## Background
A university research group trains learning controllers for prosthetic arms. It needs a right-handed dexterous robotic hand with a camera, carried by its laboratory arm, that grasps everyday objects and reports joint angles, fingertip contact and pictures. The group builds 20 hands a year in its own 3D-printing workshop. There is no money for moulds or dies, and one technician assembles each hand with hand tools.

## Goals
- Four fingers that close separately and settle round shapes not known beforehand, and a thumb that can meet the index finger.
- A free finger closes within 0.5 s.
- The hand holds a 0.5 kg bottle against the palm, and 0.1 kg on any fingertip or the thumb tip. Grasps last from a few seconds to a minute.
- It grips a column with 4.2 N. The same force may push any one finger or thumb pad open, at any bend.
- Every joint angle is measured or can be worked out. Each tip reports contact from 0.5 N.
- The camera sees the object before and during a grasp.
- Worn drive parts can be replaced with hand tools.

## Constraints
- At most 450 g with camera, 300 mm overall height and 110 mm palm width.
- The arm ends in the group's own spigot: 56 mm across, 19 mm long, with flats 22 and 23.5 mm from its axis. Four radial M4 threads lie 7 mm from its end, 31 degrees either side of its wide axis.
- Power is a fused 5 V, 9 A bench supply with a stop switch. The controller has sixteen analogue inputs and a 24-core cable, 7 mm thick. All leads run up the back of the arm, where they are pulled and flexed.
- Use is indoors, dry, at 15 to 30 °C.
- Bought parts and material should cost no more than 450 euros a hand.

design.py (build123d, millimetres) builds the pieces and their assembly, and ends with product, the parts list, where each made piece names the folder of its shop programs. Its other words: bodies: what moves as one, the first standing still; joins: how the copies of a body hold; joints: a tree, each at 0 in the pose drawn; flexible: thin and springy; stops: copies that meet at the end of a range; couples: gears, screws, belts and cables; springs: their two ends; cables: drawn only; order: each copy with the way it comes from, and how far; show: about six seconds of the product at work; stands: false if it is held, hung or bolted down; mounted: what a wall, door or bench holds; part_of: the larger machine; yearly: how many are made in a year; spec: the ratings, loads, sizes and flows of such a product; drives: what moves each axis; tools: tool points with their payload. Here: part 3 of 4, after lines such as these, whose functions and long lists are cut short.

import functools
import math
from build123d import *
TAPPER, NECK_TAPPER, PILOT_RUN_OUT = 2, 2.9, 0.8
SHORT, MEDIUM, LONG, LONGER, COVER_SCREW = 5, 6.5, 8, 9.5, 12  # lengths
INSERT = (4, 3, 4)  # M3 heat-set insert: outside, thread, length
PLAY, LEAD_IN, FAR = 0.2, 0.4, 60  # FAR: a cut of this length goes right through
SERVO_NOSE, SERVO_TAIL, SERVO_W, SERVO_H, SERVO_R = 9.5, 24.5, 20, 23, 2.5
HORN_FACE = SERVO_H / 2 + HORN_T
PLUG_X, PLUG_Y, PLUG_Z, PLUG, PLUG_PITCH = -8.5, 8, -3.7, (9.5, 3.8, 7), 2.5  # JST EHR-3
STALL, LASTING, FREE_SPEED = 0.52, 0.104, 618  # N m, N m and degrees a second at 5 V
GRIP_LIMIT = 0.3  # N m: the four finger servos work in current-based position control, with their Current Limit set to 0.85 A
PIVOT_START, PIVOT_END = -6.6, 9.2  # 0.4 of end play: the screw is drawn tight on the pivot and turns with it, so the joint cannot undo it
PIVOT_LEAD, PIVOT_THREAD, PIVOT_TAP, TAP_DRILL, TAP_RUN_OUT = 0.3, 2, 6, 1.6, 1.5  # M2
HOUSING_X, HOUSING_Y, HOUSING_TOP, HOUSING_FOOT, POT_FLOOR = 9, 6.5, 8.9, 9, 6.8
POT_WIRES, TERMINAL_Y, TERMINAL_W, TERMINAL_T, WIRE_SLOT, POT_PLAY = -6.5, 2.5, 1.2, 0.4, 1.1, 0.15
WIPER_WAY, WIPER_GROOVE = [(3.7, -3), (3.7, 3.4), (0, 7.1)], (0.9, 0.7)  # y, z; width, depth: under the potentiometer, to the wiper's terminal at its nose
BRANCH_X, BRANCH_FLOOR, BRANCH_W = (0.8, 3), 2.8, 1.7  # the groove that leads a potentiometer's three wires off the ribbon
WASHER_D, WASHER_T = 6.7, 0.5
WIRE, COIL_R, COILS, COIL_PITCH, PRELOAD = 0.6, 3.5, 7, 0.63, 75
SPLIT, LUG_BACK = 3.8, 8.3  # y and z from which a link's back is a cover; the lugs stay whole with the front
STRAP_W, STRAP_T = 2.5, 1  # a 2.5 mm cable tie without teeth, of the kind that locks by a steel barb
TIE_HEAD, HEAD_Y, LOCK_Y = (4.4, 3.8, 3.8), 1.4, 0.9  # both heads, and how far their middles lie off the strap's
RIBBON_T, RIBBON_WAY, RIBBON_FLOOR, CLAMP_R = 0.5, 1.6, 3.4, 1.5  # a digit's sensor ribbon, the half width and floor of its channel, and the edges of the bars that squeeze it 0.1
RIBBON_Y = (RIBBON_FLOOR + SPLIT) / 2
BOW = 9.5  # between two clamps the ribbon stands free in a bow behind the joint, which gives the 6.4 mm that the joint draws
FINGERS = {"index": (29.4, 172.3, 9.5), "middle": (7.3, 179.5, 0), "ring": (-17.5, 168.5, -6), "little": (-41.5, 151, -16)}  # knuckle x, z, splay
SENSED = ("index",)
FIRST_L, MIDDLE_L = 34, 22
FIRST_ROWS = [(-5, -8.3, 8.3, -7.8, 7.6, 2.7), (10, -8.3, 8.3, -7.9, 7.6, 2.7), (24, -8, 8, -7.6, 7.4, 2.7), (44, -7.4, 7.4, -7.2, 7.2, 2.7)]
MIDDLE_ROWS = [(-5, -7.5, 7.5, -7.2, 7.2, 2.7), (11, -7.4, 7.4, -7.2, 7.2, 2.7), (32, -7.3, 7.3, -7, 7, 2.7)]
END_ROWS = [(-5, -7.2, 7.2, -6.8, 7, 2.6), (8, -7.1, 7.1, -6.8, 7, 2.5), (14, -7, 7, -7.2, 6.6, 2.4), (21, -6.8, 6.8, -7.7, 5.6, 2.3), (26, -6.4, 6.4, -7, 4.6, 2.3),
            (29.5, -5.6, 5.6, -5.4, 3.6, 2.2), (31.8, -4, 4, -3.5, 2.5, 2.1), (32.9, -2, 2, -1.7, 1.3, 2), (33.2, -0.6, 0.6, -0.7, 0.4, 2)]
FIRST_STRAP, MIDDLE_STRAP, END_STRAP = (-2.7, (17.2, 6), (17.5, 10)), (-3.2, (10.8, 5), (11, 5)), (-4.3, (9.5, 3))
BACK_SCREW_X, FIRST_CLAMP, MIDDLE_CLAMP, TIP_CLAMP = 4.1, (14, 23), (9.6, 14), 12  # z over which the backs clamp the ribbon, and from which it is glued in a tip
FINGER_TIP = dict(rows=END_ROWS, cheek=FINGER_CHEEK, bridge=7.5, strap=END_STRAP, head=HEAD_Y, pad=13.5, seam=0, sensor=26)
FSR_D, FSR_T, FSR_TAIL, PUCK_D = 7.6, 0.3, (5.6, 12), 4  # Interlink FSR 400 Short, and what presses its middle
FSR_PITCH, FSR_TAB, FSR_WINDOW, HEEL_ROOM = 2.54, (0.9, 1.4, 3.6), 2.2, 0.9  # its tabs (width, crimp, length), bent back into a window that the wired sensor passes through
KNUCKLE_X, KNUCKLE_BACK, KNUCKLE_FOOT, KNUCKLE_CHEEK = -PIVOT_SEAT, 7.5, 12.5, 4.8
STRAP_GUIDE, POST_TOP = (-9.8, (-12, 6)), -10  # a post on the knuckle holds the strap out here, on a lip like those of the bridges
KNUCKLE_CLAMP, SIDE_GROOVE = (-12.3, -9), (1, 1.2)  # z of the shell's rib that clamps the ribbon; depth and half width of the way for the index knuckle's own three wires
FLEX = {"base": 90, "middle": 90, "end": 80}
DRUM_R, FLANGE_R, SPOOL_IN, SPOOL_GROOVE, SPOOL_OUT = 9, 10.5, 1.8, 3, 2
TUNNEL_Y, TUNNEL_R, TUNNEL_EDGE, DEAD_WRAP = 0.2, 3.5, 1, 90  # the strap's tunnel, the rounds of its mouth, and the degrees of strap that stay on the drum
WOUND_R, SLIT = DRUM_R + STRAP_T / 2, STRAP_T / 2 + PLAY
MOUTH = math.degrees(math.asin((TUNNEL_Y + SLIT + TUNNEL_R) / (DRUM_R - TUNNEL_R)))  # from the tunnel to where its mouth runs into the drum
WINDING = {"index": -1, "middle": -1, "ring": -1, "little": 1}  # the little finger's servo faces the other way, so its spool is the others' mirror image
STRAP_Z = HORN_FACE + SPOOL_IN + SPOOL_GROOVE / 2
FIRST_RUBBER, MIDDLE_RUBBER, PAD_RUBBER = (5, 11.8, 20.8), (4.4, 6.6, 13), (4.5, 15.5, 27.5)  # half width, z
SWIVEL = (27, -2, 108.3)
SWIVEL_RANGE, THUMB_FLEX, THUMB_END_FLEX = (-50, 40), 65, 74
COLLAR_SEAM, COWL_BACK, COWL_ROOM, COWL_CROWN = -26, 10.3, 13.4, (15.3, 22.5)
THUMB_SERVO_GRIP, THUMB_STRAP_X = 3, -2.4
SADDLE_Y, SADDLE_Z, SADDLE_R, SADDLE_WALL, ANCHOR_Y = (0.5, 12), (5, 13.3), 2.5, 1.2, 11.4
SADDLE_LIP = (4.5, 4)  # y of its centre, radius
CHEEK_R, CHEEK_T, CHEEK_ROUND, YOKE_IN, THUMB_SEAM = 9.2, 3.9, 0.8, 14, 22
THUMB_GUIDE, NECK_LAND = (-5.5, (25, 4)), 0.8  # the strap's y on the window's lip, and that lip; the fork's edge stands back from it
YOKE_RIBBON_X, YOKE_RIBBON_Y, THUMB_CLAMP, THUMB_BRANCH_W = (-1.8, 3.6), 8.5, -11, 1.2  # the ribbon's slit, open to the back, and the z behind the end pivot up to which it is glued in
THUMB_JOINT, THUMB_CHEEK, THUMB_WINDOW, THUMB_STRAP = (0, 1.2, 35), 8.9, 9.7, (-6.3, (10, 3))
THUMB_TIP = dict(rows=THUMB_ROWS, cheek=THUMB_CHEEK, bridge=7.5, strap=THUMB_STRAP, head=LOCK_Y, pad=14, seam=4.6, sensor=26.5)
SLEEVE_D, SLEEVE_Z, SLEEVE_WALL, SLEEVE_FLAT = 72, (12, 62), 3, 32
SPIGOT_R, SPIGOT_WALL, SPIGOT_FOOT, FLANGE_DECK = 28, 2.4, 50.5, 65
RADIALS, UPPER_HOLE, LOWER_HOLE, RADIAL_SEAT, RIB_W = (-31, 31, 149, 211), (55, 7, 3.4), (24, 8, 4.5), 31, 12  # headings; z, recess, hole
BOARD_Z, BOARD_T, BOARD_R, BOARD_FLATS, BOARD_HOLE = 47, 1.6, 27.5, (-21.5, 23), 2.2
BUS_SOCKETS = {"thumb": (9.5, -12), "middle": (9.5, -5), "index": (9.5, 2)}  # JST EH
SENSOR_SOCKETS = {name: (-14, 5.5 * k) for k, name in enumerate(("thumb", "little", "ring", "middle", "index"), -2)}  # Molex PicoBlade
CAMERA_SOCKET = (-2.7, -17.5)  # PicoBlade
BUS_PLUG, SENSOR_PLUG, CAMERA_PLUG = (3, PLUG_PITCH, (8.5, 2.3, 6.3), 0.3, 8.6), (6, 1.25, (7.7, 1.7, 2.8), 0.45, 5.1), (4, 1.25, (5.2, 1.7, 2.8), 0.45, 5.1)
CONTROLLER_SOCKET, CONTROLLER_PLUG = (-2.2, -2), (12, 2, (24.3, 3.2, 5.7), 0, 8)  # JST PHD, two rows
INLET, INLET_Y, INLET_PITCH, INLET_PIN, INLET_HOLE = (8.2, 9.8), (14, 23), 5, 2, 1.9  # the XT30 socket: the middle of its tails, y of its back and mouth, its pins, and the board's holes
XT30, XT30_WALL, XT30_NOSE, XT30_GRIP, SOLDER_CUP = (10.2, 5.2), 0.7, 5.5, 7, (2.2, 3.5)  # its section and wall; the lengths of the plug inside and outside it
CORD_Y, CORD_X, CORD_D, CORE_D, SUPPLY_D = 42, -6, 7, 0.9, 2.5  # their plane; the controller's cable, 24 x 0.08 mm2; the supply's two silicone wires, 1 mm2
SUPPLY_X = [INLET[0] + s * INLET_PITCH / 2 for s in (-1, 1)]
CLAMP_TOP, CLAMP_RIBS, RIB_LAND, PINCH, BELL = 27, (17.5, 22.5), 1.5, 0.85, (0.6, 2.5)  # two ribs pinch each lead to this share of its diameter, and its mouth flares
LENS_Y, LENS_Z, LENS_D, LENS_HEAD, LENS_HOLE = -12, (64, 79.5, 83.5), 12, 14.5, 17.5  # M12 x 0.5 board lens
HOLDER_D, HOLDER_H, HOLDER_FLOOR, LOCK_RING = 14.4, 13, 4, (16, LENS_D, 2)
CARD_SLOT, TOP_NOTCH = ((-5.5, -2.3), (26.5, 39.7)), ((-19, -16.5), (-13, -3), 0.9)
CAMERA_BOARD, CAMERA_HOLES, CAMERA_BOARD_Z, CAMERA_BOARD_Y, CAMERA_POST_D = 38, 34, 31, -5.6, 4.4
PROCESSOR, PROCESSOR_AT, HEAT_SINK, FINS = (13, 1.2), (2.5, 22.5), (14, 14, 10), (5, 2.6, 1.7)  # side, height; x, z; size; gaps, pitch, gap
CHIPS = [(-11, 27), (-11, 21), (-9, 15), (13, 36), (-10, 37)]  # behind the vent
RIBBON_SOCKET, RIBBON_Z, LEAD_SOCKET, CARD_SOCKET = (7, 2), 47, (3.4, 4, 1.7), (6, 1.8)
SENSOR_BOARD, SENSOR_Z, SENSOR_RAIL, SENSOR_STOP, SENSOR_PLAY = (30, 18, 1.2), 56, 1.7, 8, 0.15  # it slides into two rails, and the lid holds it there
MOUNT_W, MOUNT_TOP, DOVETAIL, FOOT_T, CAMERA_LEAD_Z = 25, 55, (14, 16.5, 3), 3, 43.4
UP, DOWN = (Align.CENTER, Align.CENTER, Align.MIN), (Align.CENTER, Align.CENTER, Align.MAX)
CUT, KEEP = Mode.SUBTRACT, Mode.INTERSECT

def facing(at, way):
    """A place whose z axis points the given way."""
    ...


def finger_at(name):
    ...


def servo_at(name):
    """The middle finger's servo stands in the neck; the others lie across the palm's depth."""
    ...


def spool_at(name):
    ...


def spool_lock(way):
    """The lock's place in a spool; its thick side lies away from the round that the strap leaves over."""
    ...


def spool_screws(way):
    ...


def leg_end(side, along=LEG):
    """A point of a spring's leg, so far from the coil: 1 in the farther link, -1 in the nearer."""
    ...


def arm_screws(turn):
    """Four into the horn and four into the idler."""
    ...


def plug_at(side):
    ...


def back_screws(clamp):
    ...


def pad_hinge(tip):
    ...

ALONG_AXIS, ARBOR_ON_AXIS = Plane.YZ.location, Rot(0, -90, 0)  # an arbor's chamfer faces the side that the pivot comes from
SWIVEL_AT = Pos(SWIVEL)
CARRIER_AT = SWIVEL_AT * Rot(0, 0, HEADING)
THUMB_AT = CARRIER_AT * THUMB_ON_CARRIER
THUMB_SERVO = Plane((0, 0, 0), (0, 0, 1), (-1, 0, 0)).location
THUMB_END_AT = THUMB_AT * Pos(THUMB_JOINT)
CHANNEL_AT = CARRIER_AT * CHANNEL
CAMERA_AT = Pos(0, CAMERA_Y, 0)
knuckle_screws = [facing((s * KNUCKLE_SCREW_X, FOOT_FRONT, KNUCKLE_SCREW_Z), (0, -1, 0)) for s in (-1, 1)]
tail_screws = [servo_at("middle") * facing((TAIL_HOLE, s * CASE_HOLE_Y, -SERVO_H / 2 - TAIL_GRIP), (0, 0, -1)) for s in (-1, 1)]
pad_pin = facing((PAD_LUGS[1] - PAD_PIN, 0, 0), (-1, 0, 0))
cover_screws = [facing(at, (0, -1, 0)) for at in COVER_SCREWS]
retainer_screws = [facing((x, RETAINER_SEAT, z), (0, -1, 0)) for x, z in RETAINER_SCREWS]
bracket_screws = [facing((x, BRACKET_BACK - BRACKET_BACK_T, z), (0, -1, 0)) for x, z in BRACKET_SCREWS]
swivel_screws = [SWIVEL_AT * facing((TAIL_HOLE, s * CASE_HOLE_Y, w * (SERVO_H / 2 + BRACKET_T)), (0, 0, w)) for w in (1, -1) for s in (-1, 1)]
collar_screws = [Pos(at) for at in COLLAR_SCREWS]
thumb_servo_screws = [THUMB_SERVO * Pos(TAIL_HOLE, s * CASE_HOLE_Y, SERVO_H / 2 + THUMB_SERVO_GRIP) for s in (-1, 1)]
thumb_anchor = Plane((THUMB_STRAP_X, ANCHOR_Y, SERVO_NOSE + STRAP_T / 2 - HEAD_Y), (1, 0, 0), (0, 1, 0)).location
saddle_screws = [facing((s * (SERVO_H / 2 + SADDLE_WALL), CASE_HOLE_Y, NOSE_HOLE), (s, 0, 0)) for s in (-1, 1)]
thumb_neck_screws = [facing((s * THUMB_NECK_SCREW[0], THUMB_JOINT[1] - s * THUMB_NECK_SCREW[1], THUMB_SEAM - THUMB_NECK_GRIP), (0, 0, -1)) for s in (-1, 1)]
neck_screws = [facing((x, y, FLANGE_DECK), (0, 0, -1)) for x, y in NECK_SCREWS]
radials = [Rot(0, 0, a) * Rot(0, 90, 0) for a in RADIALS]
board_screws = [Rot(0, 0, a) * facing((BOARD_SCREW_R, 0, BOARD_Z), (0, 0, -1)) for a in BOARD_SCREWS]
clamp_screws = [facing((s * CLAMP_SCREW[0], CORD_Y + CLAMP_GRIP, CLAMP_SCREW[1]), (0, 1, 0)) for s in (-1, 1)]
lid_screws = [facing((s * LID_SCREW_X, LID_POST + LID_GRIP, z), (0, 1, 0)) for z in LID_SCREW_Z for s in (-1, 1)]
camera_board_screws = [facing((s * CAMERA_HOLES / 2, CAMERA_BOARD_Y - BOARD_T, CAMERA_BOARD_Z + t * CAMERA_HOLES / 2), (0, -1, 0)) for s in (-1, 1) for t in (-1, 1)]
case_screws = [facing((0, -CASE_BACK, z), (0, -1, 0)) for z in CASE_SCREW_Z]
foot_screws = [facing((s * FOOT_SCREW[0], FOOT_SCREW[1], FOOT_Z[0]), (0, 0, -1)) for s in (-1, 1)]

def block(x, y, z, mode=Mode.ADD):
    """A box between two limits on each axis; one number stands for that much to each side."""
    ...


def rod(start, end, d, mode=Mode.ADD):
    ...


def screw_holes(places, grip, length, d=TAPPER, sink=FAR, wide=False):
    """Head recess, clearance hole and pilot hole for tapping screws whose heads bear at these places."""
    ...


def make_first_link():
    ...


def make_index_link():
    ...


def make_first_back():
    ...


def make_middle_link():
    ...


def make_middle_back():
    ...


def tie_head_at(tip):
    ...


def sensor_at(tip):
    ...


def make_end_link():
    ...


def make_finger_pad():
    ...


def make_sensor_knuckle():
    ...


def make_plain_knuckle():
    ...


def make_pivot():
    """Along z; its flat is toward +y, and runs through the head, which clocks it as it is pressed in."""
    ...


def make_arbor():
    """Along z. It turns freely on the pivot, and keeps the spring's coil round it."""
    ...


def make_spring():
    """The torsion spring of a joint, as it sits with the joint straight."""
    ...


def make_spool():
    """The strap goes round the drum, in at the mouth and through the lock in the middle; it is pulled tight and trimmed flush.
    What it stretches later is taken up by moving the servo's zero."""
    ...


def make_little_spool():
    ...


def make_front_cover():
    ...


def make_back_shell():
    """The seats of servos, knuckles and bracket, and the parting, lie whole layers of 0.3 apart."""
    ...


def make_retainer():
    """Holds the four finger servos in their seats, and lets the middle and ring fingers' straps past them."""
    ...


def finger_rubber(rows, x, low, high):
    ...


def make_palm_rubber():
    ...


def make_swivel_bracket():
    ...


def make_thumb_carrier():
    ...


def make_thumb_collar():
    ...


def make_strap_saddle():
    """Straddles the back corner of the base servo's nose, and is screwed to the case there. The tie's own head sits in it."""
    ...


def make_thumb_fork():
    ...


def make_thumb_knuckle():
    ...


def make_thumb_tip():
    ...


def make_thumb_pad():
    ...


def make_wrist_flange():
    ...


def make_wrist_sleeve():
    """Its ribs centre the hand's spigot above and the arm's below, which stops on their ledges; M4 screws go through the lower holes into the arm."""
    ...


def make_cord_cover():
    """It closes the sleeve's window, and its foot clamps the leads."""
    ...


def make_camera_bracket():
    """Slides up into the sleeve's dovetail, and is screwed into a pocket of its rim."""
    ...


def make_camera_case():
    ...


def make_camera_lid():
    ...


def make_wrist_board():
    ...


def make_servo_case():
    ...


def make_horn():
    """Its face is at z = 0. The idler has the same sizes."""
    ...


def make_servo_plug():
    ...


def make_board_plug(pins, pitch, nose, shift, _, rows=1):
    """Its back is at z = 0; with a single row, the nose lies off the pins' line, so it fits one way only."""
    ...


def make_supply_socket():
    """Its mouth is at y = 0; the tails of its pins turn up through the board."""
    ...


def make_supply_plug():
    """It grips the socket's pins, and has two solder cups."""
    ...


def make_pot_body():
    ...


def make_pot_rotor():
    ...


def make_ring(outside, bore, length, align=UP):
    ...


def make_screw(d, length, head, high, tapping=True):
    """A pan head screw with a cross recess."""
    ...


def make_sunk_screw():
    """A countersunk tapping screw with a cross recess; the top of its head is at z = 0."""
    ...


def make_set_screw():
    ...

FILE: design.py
def make_force_sensor():
    with BuildPart() as part:
        rod((0, 0, 0), (0, FSR_T, 0), FSR_D)
        block(FSR_TAIL[0] / 2, (0, FSR_T), (-FSR_TAIL[1], 0))
        wide, crimp, long = FSR_TAB
        with Locations(*((s * FSR_PITCH / 2, 0, -FSR_TAIL[1]) for s in (-1, 1))):
            block(wide / 2, (-FSR_T, 2 * FSR_T), (0, crimp))
            block(wide / 2, (0, long), (0, FSR_T))
    return part.part


def make_tie_head():
    """A tie's own head. The strap grows out of it along -z, flush with its -y face; its slot lies across, and is not used."""
    with BuildPart() as part:
        Box(*TIE_HEAD, align=UP)
        with Locations((0, 0, TIE_HEAD[2] / 2 + LOCK_Y)):
            block(STRAP_W / 2 + 0.1, FAR, STRAP_T / 2 + 0.05, CUT)
    return part.part


def make_tie_lock():
    """The head cut off a second tie. The strap goes through it along z, and the barb lies in the thick side, toward +y."""
    with BuildPart() as part:
        Box(*TIE_HEAD, align=UP)
        with Locations((0, -LOCK_Y)):
            block(STRAP_W / 2 + 0.1, STRAP_T / 2 + 0.05, FAR, CUT)
    return part.part


def make_camera_board():
    back, front = CAMERA_BOARD_Y, CAMERA_BOARD_Y - BOARD_T
    with BuildPart() as part:
        with Locations((0, 0, CAMERA_BOARD_Z)):
            block(CAMERA_BOARD / 2, (front, back), CAMERA_BOARD / 2)
        with Locations((PROCESSOR_AT[0], front, PROCESSOR_AT[1])):
            block(PROCESSOR[0] / 2, (-PROCESSOR[1], 0), PROCESSOR[0] / 2)
        with Locations(*((x, front, z) for x, z in CHIPS)):
            block(2, (-1, 0), 1.5)
        with Locations((0, front, RIBBON_Z)):
            block(RIBBON_SOCKET[0], (-RIBBON_SOCKET[1], 0), RIBBON_SOCKET[1])
        with Locations((0, back, CAMERA_LEAD_Z)):
            block(LEAD_SOCKET[0], (0, LEAD_SOCKET[1]), LEAD_SOCKET[2])
        block((CARD_SOCKET[0], CAMERA_BOARD / 2), (back, back + CARD_SOCKET[1]), CARD_SLOT[1])
        screw_holes(camera_board_screws, BOARD_T, 0, sink=0)
    return part.part


def make_heat_sink():
    with BuildPart() as part:
        Box(*HEAT_SINK, align=UP)
        gaps, pitch, gap = FINS
        with Locations((0, 0, gap)), GridLocations(pitch, 0, gaps, 1):
            Box(gap, *HEAT_SINK[1:], align=UP, mode=CUT)
    return part.part


def make_sensor_board():
    with BuildPart() as part:
        Box(*SENSOR_BOARD, align=UP)
        block(LOCK_RING[0] / 2, LOCK_RING[0] / 2, (0, HOLDER_FLOOR + 1))
        Cylinder(HOLDER_D / 2, HOLDER_H, align=UP)
        block(*RIBBON_SOCKET, (-RIBBON_SOCKET[1], 0))
        rod((0, 0, HOLDER_FLOOR), (0, 0, HOLDER_H), LENS_D, CUT)
    return part.part


def make_lens():
    foot, neck, top = LENS_Z
    with BuildPart() as part:
        rod((0, 0, foot), (0, 0, neck), LENS_D)
        rod((0, 0, neck), (0, 0, top), LENS_HEAD)
        with Locations((0, 0, top)):
            Cone(4, 6, 1, align=DOWN, mode=CUT)
    return part.part


# ---------------------------------------------------------------- Assembly

knuckles = [finger_at(name) for name in FINGERS]
middles = [at * Pos(0, 0, FIRST_L) for at in knuckles]
ends = [at * Pos(0, 0, MIDDLE_L) for at in middles]
pivots = [*knuckles, *middles, *ends, THUMB_END_AT]
UNSENSED = (1, 2, 3)  # of the knuckles, only the index finger's has a potentiometer
sensed = [k for k in range(len(pivots)) if k not in UNSENSED]
tips = [*((at, FINGER_TIP) for at in ends), (THUMB_END_AT, THUMB_TIP)]
servos = [*(servo_at(name) for name in FINGERS), SWIVEL_AT, THUMB_AT * THUMB_SERVO]
spools = [spool_at(name) for name in FINGERS]
horns = [*(spool_at(name) * Rot(0, 0, 45 + way * MOUTH) for name, way in WINDING.items()), CARRIER_AT * Pos(0, 0, HORN_FACE), servos[5] * Pos(0, 0, HORN_FACE) * Rot(0, 0, 45)]
idlers = [at * Pos(0, 0, -2 * HORN_FACE) * Rot(180, 0, 0) for at in horns[4:]]
SOCKETS = [(0, -1), (0, 1), (1, 1), (1, -1), (2, 1), (3, 1), (4, -1), (4, 1), (5, 1)]  # servo, side
plugs = [servos[k] * plug_at(side) for k, side in SOCKETS]
arm_places = [*(CARRIER_AT * at for at in arm_screws(45)), *(servos[5] * at for at in arm_screws(0))]
bus_plugs = {name: Pos(*at, BOARD_Z - BUS_PLUG[-1]) * Rot(180, 0, 0) for name, at in BUS_SOCKETS.items()}
sensor_plugs = {name: Pos(*at, BOARD_Z - SENSOR_PLUG[-1]) * Rot(180, 0, 0) for name, at in SENSOR_SOCKETS.items()}
camera_plug = Pos(*CAMERA_SOCKET, BOARD_Z - CAMERA_PLUG[-1]) * Rot(180, 0, 0)
controller_plug = Pos(*CONTROLLER_SOCKET, BOARD_Z - CONTROLLER_PLUG[-1]) * Rot(180, 0, 90)
inlet = Pos(INLET[0], INLET_Y[1], BOARD_Z - XT30[1] / 2)
heads = [*(at * tie_head_at(FINGER_TIP) for at in ends), THUMB_AT * thumb_anchor]
locks = [*(spool_at(name) * spool_lock(way) for name, way in WINDING.items()), THUMB_END_AT * tie_head_at(THUMB_TIP)]

if __name__ == "__main__":
    first_link, first_back, middle_link, middle_back = make_first_link(), make_first_back(), make_middle_link(), make_middle_back()
    last_link, finger_pad, plain_knuckle = make_end_link(), make_finger_pad(), make_plain_knuckle()
    first_rubber, middle_rubber, pad_rubber = finger_rubber(FIRST_ROWS, *FIRST_RUBBER), finger_rubber(MIDDLE_ROWS, *MIDDLE_RUBBER), finger_rubber(END_ROWS, *PAD_RUBBER)
    pivot, arbor, spring, spool = make_pivot(), make_arbor(), make_spring(), make_spool()
    servo_case, horn, plug = make_servo_case(), make_horn(), make_servo_plug()
    bus_plug, sensor_plug = make_board_plug(*BUS_PLUG), make_board_plug(*SENSOR_PLUG)
    pot_body, pot_rotor, force_sensor, tie_head, tie_lock = make_pot_body(), make_pot_rotor(), make_force_sensor(), make_tie_head(), make_tie_lock()
    short, medium, long, longer, longest = (make_screw(TAPPER, length, 3.8, 1.6) for length in (SHORT, MEDIUM, LONG, LONGER, COVER_SCREW))
    neck_screw, pivot_screw, sleeve_screw = make_screw(NECK_TAPPER, LONGER, 5.5, 2.4), make_screw(PIVOT_THREAD, 5, 4, 1.6, False), make_screw(3, 6, 5.6, 2.4, False)
    washer, insert, set_screw, sunk_screw = make_ring(WASHER_D, 2.2, WASHER_T), make_ring(*INSERT, DOWN), make_set_screw(), make_sunk_screw()
    assembly = Compound(children=[
        Pos() * make_back_shell(),  # Back shell-1
        Pos() * make_front_cover(),  # Front cover-1
        Pos() * make_palm_rubber(),  # Palm skin-1
        Pos() * make_retainer(),  # Servo retainer-1
        Pos() * make_swivel_bracket(),  # Swivel bracket-1
        knuckles[0] * make_sensor_knuckle(),  # Sensor knuckle-1
        *[at * plain_knuckle for at in knuckles[1:]],  # Plain knuckle
        knuckles[0] * make_index_link(),  # Index link-1
        *[at * first_link for at in knuckles[1:]],  # First link
        *[at * first_back for at in knuckles],  # First link back
        *[at * middle_link for at in middles],  # Middle link
        *[at * middle_back for at in middles],  # Middle link back
        *[at * last_link for at in ends],  # End link
        *[at * finger_pad for at in ends],  # Finger pad
        *[at * first_rubber for at in knuckles],  # First link skin
        *[at * middle_rubber for at in middles],  # Middle link skin
        *[at * pad_rubber for at in ends],  # Finger pad skin
        *[at * ALONG_AXIS * pivot for at in pivots],  # Pivot
        *[at * ARBOR_ON_AXIS * arbor for at in pivots],  # Spring arbor
        *[at * spring for at in pivots],  # Spring
        *[at * spool for at in spools[:3]],  # Spool
        spools[3] * make_little_spool(),  # Little spool-1
        CARRIER_AT * make_thumb_carrier(),  # Thumb carrier-1
        THUMB_AT * make_thumb_collar(),  # Thumb collar-1
        THUMB_AT * make_strap_saddle(),  # Strap saddle-1
        THUMB_AT * make_thumb_fork(),  # Thumb fork-1
        THUMB_AT * make_thumb_knuckle(),  # Thumb knuckle-1
        THUMB_END_AT * make_thumb_tip(),  # Thumb tip-1
        THUMB_END_AT * make_thumb_pad(),  # Thumb pad-1
        Pos() * make_wrist_flange(),  # Wrist flange-1
        Pos() * make_wrist_sleeve(),  # Wrist sleeve-1
        Pos() * make_cord_cover(),  # Cord cover-1
        Pos(0, 0, BOARD_Z) * make_wrist_board(),  # Wrist board-1
        CAMERA_AT * make_camera_bracket(),  # Camera bracket-1
        CAMERA_AT * make_camera_case(),  # Camera case-1
        CAMERA_AT * make_camera_lid(),  # Camera lid-1
        CAMERA_AT * make_camera_board(),  # Camera board-1
        CAMERA_AT * facing((PROCESSOR_AT[0], CAMERA_BOARD_Y - BOARD_T - PROCESSOR[1], PROCESSOR_AT[1]), (0, -1, 0)) * make_heat_sink(),  # Heat sink-1
        CAMERA_AT * Pos(0, LENS_Y, SENSOR_Z) * make_sensor_board(),  # Image sensor-1
        CAMERA_AT * Pos(0, LENS_Y, 0) * make_lens(),  # Lens-1
        CAMERA_AT * Pos(0, LENS_Y, SENSOR_Z + HOLDER_H) * make_ring(*LOCK_RING),  # Lock ring-1
        *[at * servo_case for at in servos],  # Servo
        *[at * horn for at in horns],  # Horn
        *[at * horn for at in idlers],  # Idler
        *[at * plug for at in plugs],  # Servo plug
        *[at * bus_plug for at in bus_plugs.values()],  # Bus plug
        *[at * sensor_plug for at in sensor_plugs.values()],  # Sensor plug
        camera_plug * make_board_plug(*CAMERA_PLUG),  # Camera plug-1
        controller_plug * make_board_plug(*CONTROLLER_PLUG, rows=2),  # Controller plug-1
        inlet * make_supply_socket(),  # Supply socket-1
        inlet * make_supply_plug(),  # Supply plug-1
        *[pivots[k] * pot_body for k in sensed],  # Potentiometer
        *[pivots[k] * pot_rotor for k in sensed],  # Rotor
        *[at * sensor_at(tip) * force_sensor for at, tip in tips],  # Force sensor
        *[at * tie_head for at in heads],  # Strap head
        *[at * tie_lock for at in locks],  # Strap lock
        *[at * ALONG_AXIS * Pos(0, 0, PIVOT_END) * washer for at in pivots[:-1]],  # Washer
        *[at * ALONG_AXIS * Pos(0, 0, PIVOT_END + WASHER_T) * pivot_screw for at in pivots[:-1]],  # Pivot screw
        THUMB_END_AT * ALONG_AXIS * Pos(0, 0, PIVOT_END) * washer,  # Thumb washer-1
        THUMB_END_AT * ALONG_AXIS * Pos(0, 0, PIVOT_END + WASHER_T) * pivot_screw,  # Thumb pivot screw-1
        *[at * hole * medium for at in knuckles for hole in back_screws(FIRST_CLAMP)],  # Link screw
        *[at * hole * medium for at in middles for hole in back_screws(MIDDLE_CLAMP)],  # Link screw
        *[at * pad_hinge(tip) * pad_pin * set_screw for at, tip in tips],  # Pad screw
        *[at * hole * longer for at in knuckles for hole in knuckle_screws],  # Knuckle screw
        *[spool_at(name) * hole * sunk_screw for name, way in WINDING.items() for hole in spool_screws(way)],  # Spool screw
        *[at * long for at in retainer_screws],  # Retainer screw
        *[at * longer for at in bracket_screws],  # Frame screw
        *[at * medium for at in swivel_screws + tail_screws],  # Servo screw
        *[THUMB_AT * at * short for at in saddle_screws],  # Saddle screw
        *[THUMB_AT * at * long for at in thumb_servo_screws],  # Thumb servo screw
        *[at * short for at in arm_places],  # Horn screw
        *[THUMB_AT * at * longest for at in collar_screws],  # Collar screw
        *[THUMB_AT * at * long for at in thumb_neck_screws],  # Yoke screw
        *[at * longest for at in cover_screws],  # Cover screw
        *[at * neck_screw for at in neck_screws],  # Neck screw
        *[at * neck_screw for at in clamp_screws],  # Clamp screw
        *[at * medium for at in board_screws],  # Board screw
        *[Pos(0, 0, UPPER_HOLE[0]) * at * Pos(0, 0, SPIGOT_R) * insert for at in radials],  # Insert
        *[Pos(0, 0, UPPER_HOLE[0]) * at * Pos(0, 0, RADIAL_SEAT) * sleeve_screw for at in radials],  # Sleeve screw
        *[CAMERA_AT * at * medium for at in camera_board_screws],  # Camera board screw
        *[CAMERA_AT * at * long for at in lid_screws],  # Lid screw
        *[CAMERA_AT * at * medium for at in case_screws],  # Case screw
        *[CAMERA_AT * at * long for at in foot_screws],  # Bracket screw
    ])


# ---------------------------------------------------------------- Product

def spot(place, x=0, y=0, z=0):
    return [round(v, 3) for v in (place * Pos(x, y, z)).position]


def aim(place, x, y, z):
    return [round(v, 4) for v in ((place * Pos(x, y, z)).position - place.position).normalized()]


def some(name, first, count):
    return [f"{name}-{k}" for k in range(first + 1, first + count + 1)]


def put(copies, place=Pos(), way=(0, 0, 1), travel=20):
    return {"put": [copies] if isinstance(copies, str) else copies, "from": aim(place, *way), "travel": travel}


def group(name, first, *steps):
    return {"group": name, "steps": [{"put": [first] if isinstance(first, str) else first}, *steps]}


def pivot_set(k):
    """What turns with the farther link of joint k."""
    last = [f"Washer-{k + 1}", f"Pivot screw-{k + 1}"] if k < 12 else ["Thumb washer-1", "Thumb pivot screw-1"]
    return [f"Pivot-{k + 1}", *last, *([f"Rotor-{sensed.index(k) + 1}"] if k in sensed else [])]


def pot(k):
    return [f"Potentiometer-{sensed.index(k) + 1}"] if k in sensed else []


def joint_steps(k, link_copy):
    at, (shaft, ring, screw, *rotor) = pivots[k], pivot_set(k)
    return [put(f"@spring {k + 1}", at), put(link_copy, at, travel=25), put(shaft, at, (-1, 0, 0), 22),
            *([put(pot(k) + rotor, at, (1, 0, 0), 8)] if rotor else []), put(ring, at, (1, 0, 0), 8), put(screw, at, (1, 0, 0), 10)]


def tip_steps(k):
    return [put(f"Strap head-{k + 1}" if k < 4 else "Strap lock-5", tips[k][0], travel=30), put(f"Force sensor-{k + 1}", tips[k][0], FRONT)]


def pad_steps(k, pad_copy):
    return [put(pad_copy, tips[k][0], FRONT), put(f"Pad screw-{k + 1}", tips[k][0], (-1, 0, 0))]


def plugs_of(k):
    return [f"Servo plug-{n + 1}" for n, (servo, _) in enumerate(SOCKETS) if servo == k]


def lip(y, arc, side=-1, shift=0):
    """The circle that the strap's middle follows over a lip, as (y, z, radius). side: -1 if the lip lies in front of the strap, 1 if behind, which makes the radius negative."""
    z, r = arc
    return y + side * (r + STRAP_T / 2), z - shift, -side * (r + STRAP_T / 2)


def take_up(near, far, flex):
    """The strap that a joint gives up as it bends, between the lips on its two links."""
    def length(angle):
        span = Vector(*far[:2]).rotate(Axis.Z, angle) - Vector(*near[:2])
        step = far[2] - near[2]
        heading = math.atan2(-span.X, span.Y) - math.asin(step / span.length)
        return math.sqrt(span.length ** 2 - step ** 2) - step * heading + far[2] * math.radians(angle)
    return length(0) - length(flex)


POST, FIRST_IN, MIDDLE_IN, END_IN = lip(*STRAP_GUIDE, side=1), lip(*FIRST_STRAP[:2]), lip(*MIDDLE_STRAP[:2]), lip(*END_STRAP)

FIRST_OUT, MIDDLE_OUT = lip(*FIRST_STRAP[::2], shift=FIRST_L), lip(*MIDDLE_STRAP[::2], shift=MIDDLE_L)
STRAP_TRAVEL = take_up(POST, FIRST_IN, FLEX["base"]) + take_up(FIRST_OUT, MIDDLE_IN, FLEX["middle"]) + take_up(MIDDLE_OUT, END_IN, FLEX["end"])
SPOOL_TURN = round(math.degrees(STRAP_TRAVEL / WOUND_R))
FRONT, BACK, BELOW = (0, -1, 0), (0, 1, 0), (0, 0, -1)
KNUCKLE_COPIES, FIRST_COPIES = ["Sensor knuckle-1", *some("Plain knuckle", 0, 3)], ["Index link-1", *some("First link", 0, 3)]
SPOOL_COPIES = [*some("Spool", 0, 3), "Little spool-1"]

bodies, joints, couples, drives, stops, springs = {"palm": ["Back shell-1"]}, [], [], [], [], []
order = [group(f"spring {k + 1}", f"Spring-{k + 1}", put(f"Spring arbor-{k + 1}", at, (1, 0, 0), 8)) for k, at in enumerate(pivots)]
hinges = {}  # number of the pivot: (nearer body, farther body)
for k, name in enumerate(FINGERS):
    n = k + 1
    first, middle, end, reel = (f"{name} {part}" for part in ("first link", "middle link", "end link", "spool"))
    bodies[first] = [FIRST_COPIES[k], f"First link skin-{n}", f"First link back-{n}", *some("Link screw", 2 * k, 2), *pivot_set(k), *pot(k + 4)]
    bodies[middle] = [f"Middle link-{n}", f"Middle link skin-{n}", f"Middle link back-{n}", *some("Link screw", 8 + 2 * k, 2), *pivot_set(k + 4), *pot(k + 8)]
    bodies[end] = [f"End link-{n}", f"Finger pad skin-{n}", f"Finger pad-{n}", f"Pad screw-{n}", f"Force sensor-{n}", f"Strap head-{n}", *pivot_set(k + 8)]
    bodies[reel] = [f"Horn-{n}", SPOOL_COPIES[k], *some("Spool screw", 4 * k, 4), f"Strap lock-{n}"]
    joints.append({"name": name, "type": "hinge", "on": "palm", "moves": reel, "at": spot(spools[k]), "axis": aim(knuckles[k], 1, 0, 0), "range": [0, SPOOL_TURN]})
    drives.append({"joint": name, "by": [f"Servo-{n}", f"Horn-{n}"], "rated": LASTING, "peak": GRIP_LIMIT, "speed": FREE_SPEED})
    chain = ["palm", first, middle, end]
    shoulders = [(KNUCKLE_COPIES[k], FIRST_COPIES[k]), (f"First link back-{n}", f"Middle link-{n}"), (f"Middle link back-{n}", f"End link-{n}")]
    for j, (part, flex) in enumerate(FLEX.items()):
        at, hinges[k + 4 * j] = pivots[k + 4 * j], chain[j:j + 2]
        joints.append({"name": f"{name} {part}", "type": "hinge", "on": chain[j], "moves": chain[j + 1], "at": spot(at), "axis": aim(at, 1, 0, 0), "range": [0, flex]})
        couples.append({"follows": f"{name} {part}", "drive": name, "ratio": flex / SPOOL_TURN, "cable": True})
        stops.append({"joint": f"{name} {part}", "at": 0, "between": list(shoulders[j])})
    order += [
        group(f"{name} finger", KNUCKLE_COPIES[k], *joint_steps(k, FIRST_COPIES[k]), *joint_steps(k + 4, f"Middle link-{n}"), *joint_steps(k + 8, f"End link-{n}"),
              *tip_steps(k), *pad_steps(k, f"Finger pad-{n}"), put([f"First link back-{n}", f"Middle link back-{n}"], knuckles[k], BACK),
              put(some("Link screw", 2 * k, 2) + some("Link screw", 8 + 2 * k, 2), knuckles[k], BACK),
              put([f"First link skin-{n}", f"Middle link skin-{n}", f"Finger pad skin-{n}"], knuckles[k], FRONT)),
        group(reel, SPOOL_COPIES[k], put(f"Strap lock-{n}", servos[k], (0, 0, -1))),
        group(f"{name} drive", [f"Servo-{n}", f"Horn-{n}"], put(plugs_of(k), servos[k], (0, 0, -1)), put("@" + reel, servos[k]), put(some("Spool screw", 4 * k, 4), servos[k]))]

bodies["thumb carrier"] = ["Thumb carrier-1", "Thumb collar-1", "Horn-5", "Idler-1", "Servo-6", *plugs_of(5), *some("Horn screw", 0, 8), *some("Collar screw", 0, 2), *some("Thumb servo screw", 0, 2),
                           "Strap saddle-1", *some("Saddle screw", 0, 2), "Strap head-5"]
bodies["thumb first link"] = ["Thumb fork-1", "Thumb knuckle-1", "Horn-6", "Idler-2", *some("Horn screw", 8, 8), *some("Yoke screw", 0, 2), *pot(12)]
bodies["thumb end link"] = ["Thumb tip-1", "Thumb pad-1", "Pad screw-5", "Force sensor-5", "Strap lock-5", *pivot_set(12)]
hinges[12] = ["thumb first link", "thumb end link"]
joints += [{"name": "thumb swivel", "type": "hinge", "on": "palm", "moves": "thumb carrier", "at": list(SWIVEL), "axis": [0, 0, 1], "range": list(SWIVEL_RANGE)},
           {"name": "thumb base", "type": "hinge", "on": "thumb carrier", "moves": "thumb first link", "at": spot(THUMB_AT), "axis": aim(THUMB_AT, 1, 0, 0), "range": [0, THUMB_FLEX]},
           {"name": "thumb end", "type": "hinge", "on": "thumb first link", "moves": "thumb end link", "at": spot(THUMB_END_AT), "axis": aim(THUMB_AT, 1, 0, 0), "range": [0, THUMB_END_FLEX]}]
drives += [{"joint": joint, "by": [f"Servo-{n}", f"Horn-{n}"], "rated": LASTING, "peak": STALL, "speed": FREE_SPEED} for joint, n in (("thumb swivel", 5), ("thumb base", 6))]
couples.append({"follows": "thumb end", "drive": "thumb base", "ratio": THUMB_END_FLEX / THUMB_FLEX, "cable": True})
stops.append({"joint": "thumb end", "at": 0, "between": ["Thumb knuckle-1", "Thumb tip-1"]})
for k, (near, far) in sorted(hinges.items()):
    bodies[near] += [f"Spring-{k + 1}", f"Spring arbor-{k + 1}"]
    springs.append({"copy": f"Spring-{k + 1}", "from": [near, spot(pivots[k], *leg_end(-1))], "to": [far, spot(pivots[k], *leg_end(1))]})

order += [
    group("thumb links", "Thumb fork-1", put("Thumb knuckle-1", THUMB_AT), put(some("Yoke screw", 0, 2), THUMB_AT, BELOW), *joint_steps(12, "Thumb tip-1"), *tip_steps(4)),
    group("saddle", "Strap saddle-1", put("Strap head-5", THUMB_AT, BACK)),
    group("thumb drive", ["Servo-6", "Horn-6"], put(plugs_of(5), servos[5], BELOW), put("Thumb collar-1", THUMB_AT, BELOW), put(some("Thumb servo screw", 0, 2), servos[5])),
    group("thumb", ["Servo-5", "Horn-5"], put(plugs_of(4), way=BELOW), put("Idler-1", way=BELOW), put("Swivel bracket-1", way=(-1, 0, 0)),
          put(some("Servo screw", 0, 2)), put(some("Servo screw", 2, 2), way=BELOW), put("Thumb carrier-1", CARRIER_AT, (1, 0, 0), 30),
          put(some("Horn screw", 0, 4)), put(some("Horn screw", 4, 4), way=BELOW), put("@thumb drive", THUMB_AT), put(some("Collar screw", 0, 2), THUMB_AT, travel=45),
          put("@saddle", THUMB_AT), *(put(f"Saddle screw-{k + 1}", THUMB_AT * at) for k, at in enumerate(saddle_screws)),
          put("Idler-2", servos[5], BELOW), put("@thumb links", THUMB_AT, travel=25), put(some("Horn screw", 8, 4), servos[5]), put(some("Horn screw", 12, 4), servos[5], BELOW),
          # The thumb's strap runs from the saddle out through the lock in the tip, where it is pulled tight and trimmed before the pad covers it
          *pad_steps(4, "Thumb pad-1")),
    group("flange", "Wrist flange-1", *(put(f"Insert-{k + 1}", at) for k, at in enumerate(radials))),
    group("wrist board", "Wrist board-1", put("Supply socket-1", way=BELOW)),
    group("camera board", "Camera board-1", put("Heat sink-1", way=FRONT)),
    group("camera", "Camera case-1", put("Camera bracket-1", way=BACK), put(some("Case screw", 0, 2), way=FRONT, travel=35), put("@camera board", way=FRONT, travel=30),
          put(some("Camera board screw", 0, 4), way=FRONT, travel=30), put("Image sensor-1", way=FRONT, travel=30), put("Lock ring-1"), put("Lens-1"), put("Camera lid-1", way=FRONT), put(some("Lid screw", 0, 4), way=BACK)),
    # Each digit's sensors are soldered to its ribbon on the bench, and the ribbon is laid in from the back, where all its ways are open.
    {"put": ["Back shell-1"]},
    *(put(f"@{name} finger", way=FRONT, travel=30) for name in FINGERS),
    put(some("Knuckle screw", 0, 8), way=FRONT, travel=30),
    *(put(f"@{name} drive", way=FRONT, travel=45) for name in FINGERS),
    put("Servo retainer-1", way=FRONT), put(some("Retainer screw", 0, 3), way=FRONT),
    put("@thumb", way=FRONT, travel=50), put(some("Frame screw", 0, 3), way=FRONT, travel=40),
    put("Front cover-1", way=FRONT, travel=50), put(some("Cover screw", 0, 5), way=FRONT, travel=25), put("Palm skin-1", way=FRONT),
    put("@flange", way=BELOW), put(some("Neck screw", 0, 3), way=BELOW, travel=35), put(some("Servo screw", 4, 2), way=(-1, 0, 0)),
    put("@wrist board", way=BELOW), put(some("Board screw", 0, 4), way=BELOW), put(some("Bus plug", 0, 3) + some("Sensor plug", 0, 5), way=BELOW),
    put("Wrist sleeve-1", way=BELOW, travel=35), *(put(f"Sleeve screw-{k + 1}", at) for k, at in enumerate(radials)),
    put("@camera", way=BELOW, travel=80), put(some("Bracket screw", 0, 2), way=BELOW), put("Camera plug-1", way=BELOW, travel=30),
    # The controller's plug is passed in through the window. Both leads stay on the hand, and are unplugged at their far ends
    put("Controller plug-1", way=BELOW, travel=35), put("Supply plug-1", way=BACK), put("Cord cover-1", way=BACK), put(some("Clamp screw", 0, 2), way=BACK)]


LILAC, BUS_WIRE = "#8f96c8 plastic", 1.3
# Ways through the palm
DUCT = [(-8.8, 137), (-7.5, 128), (-4, 122.4), (1, 120.8), (5.5, 116), (7, 105), (7, 90), (6, 76), (5, 65)]
BUS_WAYS = {"middle": [(-22.9, -5.4, 69), (-22.8, -2.2, 64.8), (-22.8, 0, 60), (-22.6, 0, 56), (-20, 0, 53.5), (-14, 0, 53.2), (0, 0, 53.2), (17, 0, 53.2), (21, 0, 52)],
            "ring": [(-22.3, 4.4, 78), (-22.4, 4.4, 80.6), (-24.5, 4.6, 84.5), (-31, 8, 90), (-37, 8, 99), (-41, 6.5, 108), (-41.6, 4.6, 113)],
            "index": [(-7, 6, 154.2), (-9.1, 8.5, 151), (-8.6, 12, 145), *((x, 13.8, z) for x, z in DUCT), (7, 10.5, 59.5), (12, 6, 55.5), (17.5, 4.2, 53.8), (21, 3.9, 52)],
            "little": [(-7, 8, 133), (-4.3, 7.6, 128), (-1.5, 5.2, 124)],
            "thumb": [(17.5, -9.5, 80), (16, -9, 70), (16, -8.4, 63), (18.5, -6.2, 57), (21.6, -4.3, 52.5)]}
STRAP_WAYS = {"index": [], "middle": [(0, -9.9, -21), (0, -9.9, -32), (0, -9.8, -45), (0, -8.4, -58), (0, -8.3, -72), (0.3, -8.2, -85)],
              "ring": [(1.3, -9.5, -22), (3.2, -9.1, -36)], "little": [(-0.7, -9.6, -25), (-1.4, -9.6, -36)]}
RIBBON_WAYS = {  # from the knuckle to the duct, and its lane there
    "index": ([(26.7, -1.2, 157.4), (24.6, -2.4, 156), (22, -4.1, 156), (18, -4.1, 157.2), (16, -1.5, 159.6), (13, 5, 160.6), (4, 9.5, 160.4), (-1.5, 9.5, 159.3), (-3.3, 10, 156.5), (-3.8, 10.4, 154.3), (-6.4, 11, 152.5), (-9.2, 15, 149.5)], 3),
    "middle": ([(7.2, -1, 163.5), (4, 2.5, 160.4), (-1.8, 6, 159), (-3.3, 8.2, 156.5), (-3.8, 9, 154.3), (-6.8, 10.4, 152), (-9.8, 14, 147.5)], 2),
    "ring": ([(-15.7, -0.8, 152), (-14, 4, 148.5), (-12, 10, 145), (-10.6, 14.6, 141)], 1),
    "little": ([(-37.2, -0.2, 136.2), (-33, 0.5, 136.8), (-27, -2, 138.4), (-22.5, -4, 139.2), (-17.5, -4, 139.8), (-15.5, 0, 140), (-13.5, 9.8, 140.3), (-10.8, 13.5, 139.6)], 0)}
OVER_BOARD = [(2, 15, 58), (-4, 11.5, 52.8), (-11, 6, 51.2)]
THUMB_BOW = [(1, 9.2, 15.4), (0.4, 12.2, 14), (-1.5, 15.6, 12.9), (-4, 16.6, 8.5), (-9, 15, 3.5), (-12, 13, -1.5), (-9.5, 12, -7), (-2.5, 12, -10), (1.6, 11.8, -13.5)]  # the base joint's slack lies behind the servo
THUMB_LOOP = [(34, 7, 92), (29, 7, 88.6), (26.5, 3, 83), (23.2, -3, 80.4), (20.5, -5, 82), (18.5, -2, 86), (16.5, 2.5, 83), (14.8, 4.5, 77), (13.6, 6.3, 70.6), (9.6, 6.5, 68),
              (8.5, 4.5, 62), (6, 3.5, 55), (1, 2.8, 51.2), (-11, -3, 51)]  # it gives the swivel its slack
CAMERA_LOOP = [(1.4, -25, 43.2), (3.4, -21, 42.4), (7.5, -18.5, 40.5), (11, -18, 38.4), (11.6, -18, 35.6), (9, -18, 33.8), (2, -17.5, 33.8), (-1.8, -17.5, 36)]
CORE_R, CORE_PITCH, CORD_END = 3, 1, 4  # the bends and spacing of the controller cable's cores, and the z to which the outside leads are drawn
NOTCH_X, LOOP_DROP = (-23.4, 22.8), 6  # where the ribbons and the bus leads pass the board, and how far they hang below their plugs


def run(body, place, *points):
    return [[body, spot(place, *p)] for p in points]


def cable(d, finish, *runs):
    return {"d": d, "finish": finish, "through": [point for part in runs for point in part]}


def ribbon(*runs):
    """A digit's six-way ribbon of 0.025 mm strands, or one wire of it."""
    return cable(RIBBON_T, "grey plastic", *runs)


def in_palm(*points):
    return run("palm", Pos(), *points)


def duct(lane):
    """The way from the knuckles to the wrist, behind the swivel bracket; the ribbons lie in it one on the other, behind the bus lead."""
    return in_palm(*((x, 15.7 + 0.6 * lane, z) for x, z in DUCT), *((x - 0.4 * lane, y + 0.6 * lane, z) for x, y, z in OVER_BOARD))


def service_loop(notch, plug, x=0):
    """Down through a notch of the board, and up into a plug from below."""
    end = (plug * Pos(x, 0, 0)).position
    start, angles = Vector(*notch, end.Z), [math.radians(a) for a in range(0, 181, 30)]
    return in_palm((*notch, BOARD_Z + BOARD_T), *(tuple(start + (end - start) * (1 - math.cos(a)) / 2 - Vector(0, 0, LOOP_DROP * math.sin(a))) for a in angles))


def sensor_socket(name):
    y = SENSOR_SOCKETS[name][1] * 0.4
    return [*in_palm((-19, y, 51.1), (-22.2, y, 50.6)), *service_loop((NOTCH_X[0], y), sensor_plugs[name])]


def plug_tail(body, k, side, pin=0):
    return run(body, servos[k] * plug_at(side), *((pin * PLUG_PITCH, 0, -PLUG[2] - out) for out in (0, 1.2)))


def bow(k, near_clamp, far_clamp, height=BOW):
    """The ribbon behind joint k, from its clamp in the farther link to that in the nearer."""
    near, far = hinges[k]
    points = [(0, RIBBON_Y + height * math.sin(math.pi * n / 12) ** 2, far_clamp + (near_clamp - far_clamp) * n / 12) for n in range(13)]
    return [[far if p[2] > 0 else near, spot(pivots[k], *p)] for p in points]


def from_sensor(body, at, tip):
    tab = tip["seam"] + FSR_TAB[2] - 0.2
    return run(body, at, (0, max(tab, RIBBON_Y), tip["sensor"] - FSR_TAIL[1]))


def pot_wires(k, core, lead, *ends):
    """Sensor rail and ground branch off the ribbon to the terminals at the foot. The wiper has a core of its own from the plug, which runs under the body to the terminal at the nose."""
    x = POT_FLOOR - WIPER_GROOVE[1] / 2
    *track, wiper = ends
    wiper = [*wiper, *((x, y, z) for y, z in WIPER_WAY)]
    return [*(ribbon(run(hinges[k][0], pivots[k], *lead, *end)) for end in track), ribbon(core[::-1], run(hinges[k][0], pivots[k], *lead, *wiper))]


def link_wires(k, start, core):
    y = (BRANCH_FLOOR + SPLIT) / 2
    lead = [(BRANCH_X[0], RIBBON_Y - 0.1, start), (BRANCH_X[1] - 0.5, y, POT_WIRES - 0.6), (BRANCH_X[1] + 0.8, y, POT_WIRES - 0.1)]
    return pot_wires(k, core, lead, [(5.8, y, POT_WIRES), (POT_FLOOR + 0.1, TERMINAL_Y + TERMINAL_W / 2, POT_WIRES)],
                     [(6.4, 3.5, -6.8), (7.6, 3.2, -7.1), (8.2, 1.8, -7.1), (7.9, -1, -6.9), (7.4, -TERMINAL_Y, POT_WIRES)], [(5.1, y, -6.7), (6.1, y, -6.2), (6.45, 3.4, -5.1)])


def knuckle_wires(k, core):
    lead = [(0.6, 3.4, -15.5), (2.4, 1.6, -16.6), (5, 0.2, -16.2), (6.3, 0, -14), (6.3, 0, -9)]
    return pot_wires(k, core, lead, *([(6.7, s * 0.5, -7.5), (7.4, s * 1.3, -6.7), (7.4, s * TERMINAL_Y, -6.3)] for s in (-1, 1)), [(6.4, 0.2, -6.4)])


def on_lip(x, circle, *headings):
    """Points of the strap on a lip, where it heads so many degrees toward the palm side."""
    y, z, r = circle
    return [(x, y + r * math.cos(math.radians(a)), z + r * math.sin(math.radians(a))) for a in headings]


def finger_strap(k, name, x):
    """From the tie's head in the fingertip to the lock in the spool; at the two outer joints it lies on the springs."""
    way, on_spring = WINDING[name], (x, -COIL_R - WIRE / 2 - STRAP_T / 2, 0)
    mouth = Vector(DRUM_R - TUNNEL_R, 0).rotate(Axis.Z, MOUTH)
    reel = [*(Vector(WOUND_R, 0).rotate(Axis.Z, MOUTH + DEAD_WRAP * n / 5) for n in range(5, 0, -1)),
            *(mouth + Vector(TUNNEL_R + STRAP_T / 2, 0).rotate(Axis.Z, MOUTH - (MOUTH + 90) * n / 6) for n in range(7)), Vector(-TIE_HEAD[2] / 2, TUNNEL_Y)]
    return cable(STRAP_T, "black plastic",
                 run(f"{name} end link", ends[k], (x, END_STRAP[0], FINGER_TIP["pad"] - TIE_HEAD[2]), (x, END_STRAP[0], FINGER_TIP["bridge"])),
                 run(f"{name} middle link", ends[k], on_spring, *on_lip(x, MIDDLE_OUT, 6)), run(f"{name} middle link", middles[k], *on_lip(x, MIDDLE_IN, -6)),
                 run(f"{name} first link", middles[k], on_spring, *on_lip(x, FIRST_OUT, 6)), run(f"{name} first link", knuckles[k], *on_lip(x, FIRST_IN, -14)),
                 run("palm", knuckles[k], *on_lip(x, POST, -14, 0), *((x + u, v, z) for u, v, z in STRAP_WAYS[name])),
                 run(f"{name} spool", spools[k], *((u, way * v, STRAP_Z - HORN_FACE - way * x) for u, v, _ in reel)))


def thumb_strap(x):
    """It passes behind the base axis and in front of the end pivot, so the tip curls as the base bends. Its lock lies in the tip, and bears 29 N at most."""
    (y, r), low = SADDLE_LIP, SERVO_NOSE + STRAP_T / 2
    saddle = (y, low + PLAY + r + STRAP_T / 2, -r - STRAP_T / 2)
    return cable(STRAP_T, "white plastic",
                 run("thumb end link", THUMB_END_AT, *((x, THUMB_STRAP[0], z) for z in (THUMB_TIP["pad"] - STRAP_T / 2, THUMB_TIP["bridge"]))),
                 run("thumb first link", THUMB_AT, *on_lip(x - 1, lip(*THUMB_GUIDE, side=1), 0, 28)),
                 run("thumb carrier", THUMB_AT, *on_lip(x + THUMB_STRAP_X, saddle, 28, 50, 70, 90), (x + THUMB_STRAP_X, ANCHOR_Y, low)))


def thumb_channel(u):
    """Through the collar and the carrier; u lies across the channel."""
    return [*run("thumb carrier", THUMB_AT, (5.6 + u, 11.7, -16.5), (5.2 + u, 11.7, -22), (5 + u, 12.4, COLLAR_SEAM)), *run("thumb carrier", CHANNEL_AT, *((0.85 * u + 0.8, 0, z) for z in (8, 12, 17)))]


def bundle(pin, *points):
    """One of the three wires of a bus lead, which lie round its middle line."""
    places, side = [Vector(p) for p in points], Vector(1, 1, 1)
    for before, at, after in zip([places[0], *places], places, [*places[1:], places[-1]]):
        way = (after - before).normalized()
        side = (side - way * side.dot(way)).normalized()
        yield from in_palm(tuple(at + side.rotate(Axis((0, 0, 0), way), 120 * pin) * BUS_WIRE / math.sqrt(3)))


def bus_socket(name, pin):
    lane = list(BUS_SOCKETS).index(name) - 1
    return service_loop((NOTCH_X[1], (3 * lane - pin) * BUS_WIRE), bus_plugs[name], pin * PLUG_PITCH)


def finger_bus(pin):
    """Board - middle - ring, and board - index - little."""
    return [cable(BUS_WIRE, LILAC, plug_tail("palm", 1, 1, pin), bundle(pin, *BUS_WAYS["middle"]), bus_socket("middle", pin)),
            cable(BUS_WIRE, LILAC, plug_tail("palm", 1, -1, pin), bundle(pin, *BUS_WAYS["ring"]), plug_tail("palm", 2, 1, pin)[::-1]),
            cable(BUS_WIRE, LILAC, plug_tail("palm", 0, -1, pin), bundle(pin, *BUS_WAYS["index"]), bus_socket("index", pin)),
            cable(BUS_WIRE, LILAC, plug_tail("palm", 0, 1, pin), bundle(pin, *BUS_WAYS["little"]), plug_tail("palm", 3, 1, pin)[::-1])]


def thumb_wire(pin):
    """From the thumb's base servo to its swivel servo, pin to pin; the loop under the carrier gives the swivel its slack."""
    z = PLUG_X + pin * PLUG_PITCH
    return cable(BUS_WIRE, LILAC, plug_tail("thumb carrier", 5, 1, pin),
                 run("thumb carrier", THUMB_AT, (15.5, 8.3, z - 0.3), (18, 10.6, z - 0.8), (15.5, 12.8, z - 1), (10.5 + 0.4 * pin, 12.6, -10.6 + 1.8 * pin), (6.4 - 1.3 * pin, 12, -13.6 + 0.6 * pin)),
                 thumb_channel(-1.4 * pin),
                 in_palm((34, 8 + 1.4 * pin, 93), (28, 9.8 + 1.4 * pin, 92), (26.3, 8.3 + 1.4 * pin, 86.5), (22.4, 6.5 + 1.4 * pin, 82.5), (18.5 + 0.6 * pin, 5.8 + 1.3 * pin, 86.5), (18.5 + 1.8 * pin, 6 + 0.5 * pin, 91.5)),
                 plug_tail("palm", 4, 1, pin)[::-1])


def bus_wire(pin):
    """From the swivel servo to the board."""
    return cable(BUS_WIRE, LILAC, plug_tail("palm", 4, -1, pin), in_palm((18.5 + pin * PLUG_PITCH, -10, 88)), bundle(pin, *BUS_WAYS["thumb"]), bus_socket("thumb", pin))


def hanging(x, top):
    """A lead's run through the clamp, and a little way down the arm."""
    return in_palm(*((x, CORD_Y, z) for z in (top, *CLAMP_RIBS[::-1], SLEEVE_Z[0], CORD_END)))


def elbow(x, y, z, r):
    """A quarter turn from level at z to downward at y."""
    return in_palm(*((x, y - r + r * math.sin(math.radians(a)), z - r + r * math.cos(math.radians(a))) for a in (0, 30, 60, 90)))


def supply_wire(x):
    start = INLET_Y[1] + XT30_GRIP + SOLDER_CUP[1]
    return cable(SUPPLY_D, "black rubber", elbow(x, CORD_Y, inlet.position.Z, CORD_Y - start), hanging(x, CLAMP_TOP))


def controller_core(row, side):
    """The cores turn under their plug on three diameters and more, and run to the jacket in three layers of eight."""
    layer, lane = divmod(row, 4)
    pins, pitch = CONTROLLER_PLUG[:2]
    x, y, top = controller_plug.position + Vector(side * pitch / 2, ((pins - 1) / 2 - row) * pitch, 0)
    z, out = top - CORE_R - layer * CORE_PITCH, side * (lane + 0.5) * CORE_PITCH
    turn = [(x + (CONTROLLER_SOCKET[0] + out - x) * n / 3, y + CORE_R * (1 - math.cos(math.pi * n / 6)), z + CORE_R * (1 - math.sin(math.pi * n / 6))) for n in range(4)]
    return cable(CORE_D, "grey plastic", in_palm(*([(x, y, top)] if layer else []), *turn, (CONTROLLER_SOCKET[0] + out, BOARD_FLATS[1] - 2 * CORE_R, z)),
                 elbow(CORD_X + out, CORD_Y + (1 - layer) * CORE_PITCH, z, CORE_R + (2 - layer) * CORE_PITCH),
                 in_palm((CORD_X + 0.7 * out, CORD_Y + (1 - layer) * CORE_PITCH, CLAMP_TOP + 1)))


# Servo rail: 5 V, 9 A from the bench supply, whose stop switch cuts it; in at J1, and out to three chains of two servos, each behind a 3 A fuse of its own:
#   F1, J3 - thumb swivel - thumb base;  F2, J4 - middle - ring;  F3, J5 - index - little. Each servo has its own driver and encoder, on the bus's data wire.
#   A servo holds a grasp at its lasting torque (0.3 A), and gives more for some seconds only: a finger's to its limit of 0.85 A, where it stops on the palm
#   or the object, and the thumb's two to 1.5 A at stall. That is 6.4 A in all.
# Sensor rail: 5 V, 10 mA from the controller, in at J2. J6 to J10 carry it to the digits and bring back 10 potentiometers and 5 force sensors, to 15 analogue inputs on J2.
# Camera rail: 5 V, 0.3 A from the computer's USB port, in at J2, out at J11; the camera board feeds the image sensor by its ribbon.
# The supply's and the controller's leads come up the arm, through the clamp under the cord cover and in at the window in the sleeve's back, to J1 and J2.
STRANDS = [s * (STRAP_W - STRAP_T) / 2 for s in (-1, 0, 1)]
cables = [*map(thumb_strap, STRANDS), *(wire(pin) for wire in (bus_wire, thumb_wire) for pin in (-1, 0, 1)), *(wire for pin in (-1, 0, 1) for wire in finger_bus(pin))]
FIRST_EXIT, MIDDLE_EXIT = FIRST_CLAMP[1] - CLAMP_R - FIRST_L, MIDDLE_CLAMP[1] - CLAMP_R - MIDDLE_L
for k, name in enumerate(FINGERS):
    down, lane = RIBBON_WAYS[name]
    from_palm = [*in_palm(*down), *duct(lane), *sensor_socket(name)]
    from_first = [*bow(k, KNUCKLE_CLAMP[1] - CLAMP_R, FIRST_CLAMP[0] + CLAMP_R), *run("palm", knuckles[k], (0, RIBBON_Y, -KNUCKLE_FOOT)), *from_palm]
    from_middle = [*bow(k + 4, FIRST_EXIT, MIDDLE_CLAMP[0] + CLAMP_R), *from_first]
    cables += [*(finger_strap(k, name, x) for x in STRANDS), ribbon(from_sensor(f"{name} end link", ends[k], FINGER_TIP), bow(k + 8, MIDDLE_EXIT, TIP_CLAMP), from_middle),
               *link_wires(k + 8, MIDDLE_EXIT, from_middle), *link_wires(k + 4, FIRST_EXIT, from_first), *(knuckle_wires(k, from_palm[1:]) if name in SENSED else [])]
from_thumb = [*run("thumb first link", THUMB_AT, (0.3, 5.2, THUMB_SEAM - 0.5), (1, 7.4, 17), *THUMB_BOW[:2]), *run("thumb carrier", THUMB_AT, *THUMB_BOW[2:]),
              *thumb_channel(-3.2), *in_palm(*THUMB_LOOP), *sensor_socket("thumb")]
cables += [
    *map(supply_wire, SUPPLY_X), cable(CORD_D, "black plastic", hanging(CORD_X, CLAMP_TOP + 1)), *(controller_core(row, side) for row in range(CONTROLLER_PLUG[0]) for side in (-1, 1)),
    ribbon(from_sensor("thumb end link", THUMB_END_AT, THUMB_TIP), bow(12, THUMB_CLAMP, TIP_CLAMP - 2, BOW - 0.5), from_thumb), *link_wires(12, THUMB_CLAMP, from_thumb),
    cable(0.3, "#c8872a plastic", run("palm", CAMERA_AT, (0, LENS_Y, SENSOR_Z - 2), (0, LENS_Y - 1, 51), (0, LENS_Y, RIBBON_Z + 0.6), (0, CAMERA_BOARD_Y - BOARD_T - RIBBON_SOCKET[1], RIBBON_Z))),
    cable(0.8, "black plastic", run("palm", CAMERA_AT, (0, CAMERA_BOARD_Y + LEAD_SOCKET[1], CAMERA_LEAD_Z), (0, 4.5, CAMERA_LEAD_Z)), in_palm(*CAMERA_LOOP), run("palm", camera_plug, (0, 0, 1.5), (0, 0, 0)))]


def printed(folder, finish="white plastic"):
    return {"folder": folder, "material": "PLA", "finish": finish}


def tapping(length, d=TAPPER, finish="blackened steel"):
    return {"bought": f"TAPPING {d}x{length}", "finish": finish}


def lens_thread(male, start, end):
    return {"male": male, "d": LENS_D, "pitch": 0.5, "from": [0, 0, start], "to": [0, 0, end]}


def grasp(index=0, middle=0, ring=0, little=0, swivel=0, thumb=0, seconds=1):
    return {"move": {"index": index, "middle": middle, "ring": ring, "little": little, "thumb swivel": swivel, "thumb base": thumb}, "seconds": seconds}


LINKS = [*KNUCKLE_COPIES, *FIRST_COPIES, *some("Middle link", 0, 4), *some("End link", 0, 4)]
SERVO = "Dynamixel XL330-M288-T bus servo 5 V 1.5 A"
POT = "Murata SV01 rotary position sensor 10k 5 V"
product = {
    "name": "HANDi Hand with wrist camera",
    "yearly": 20,
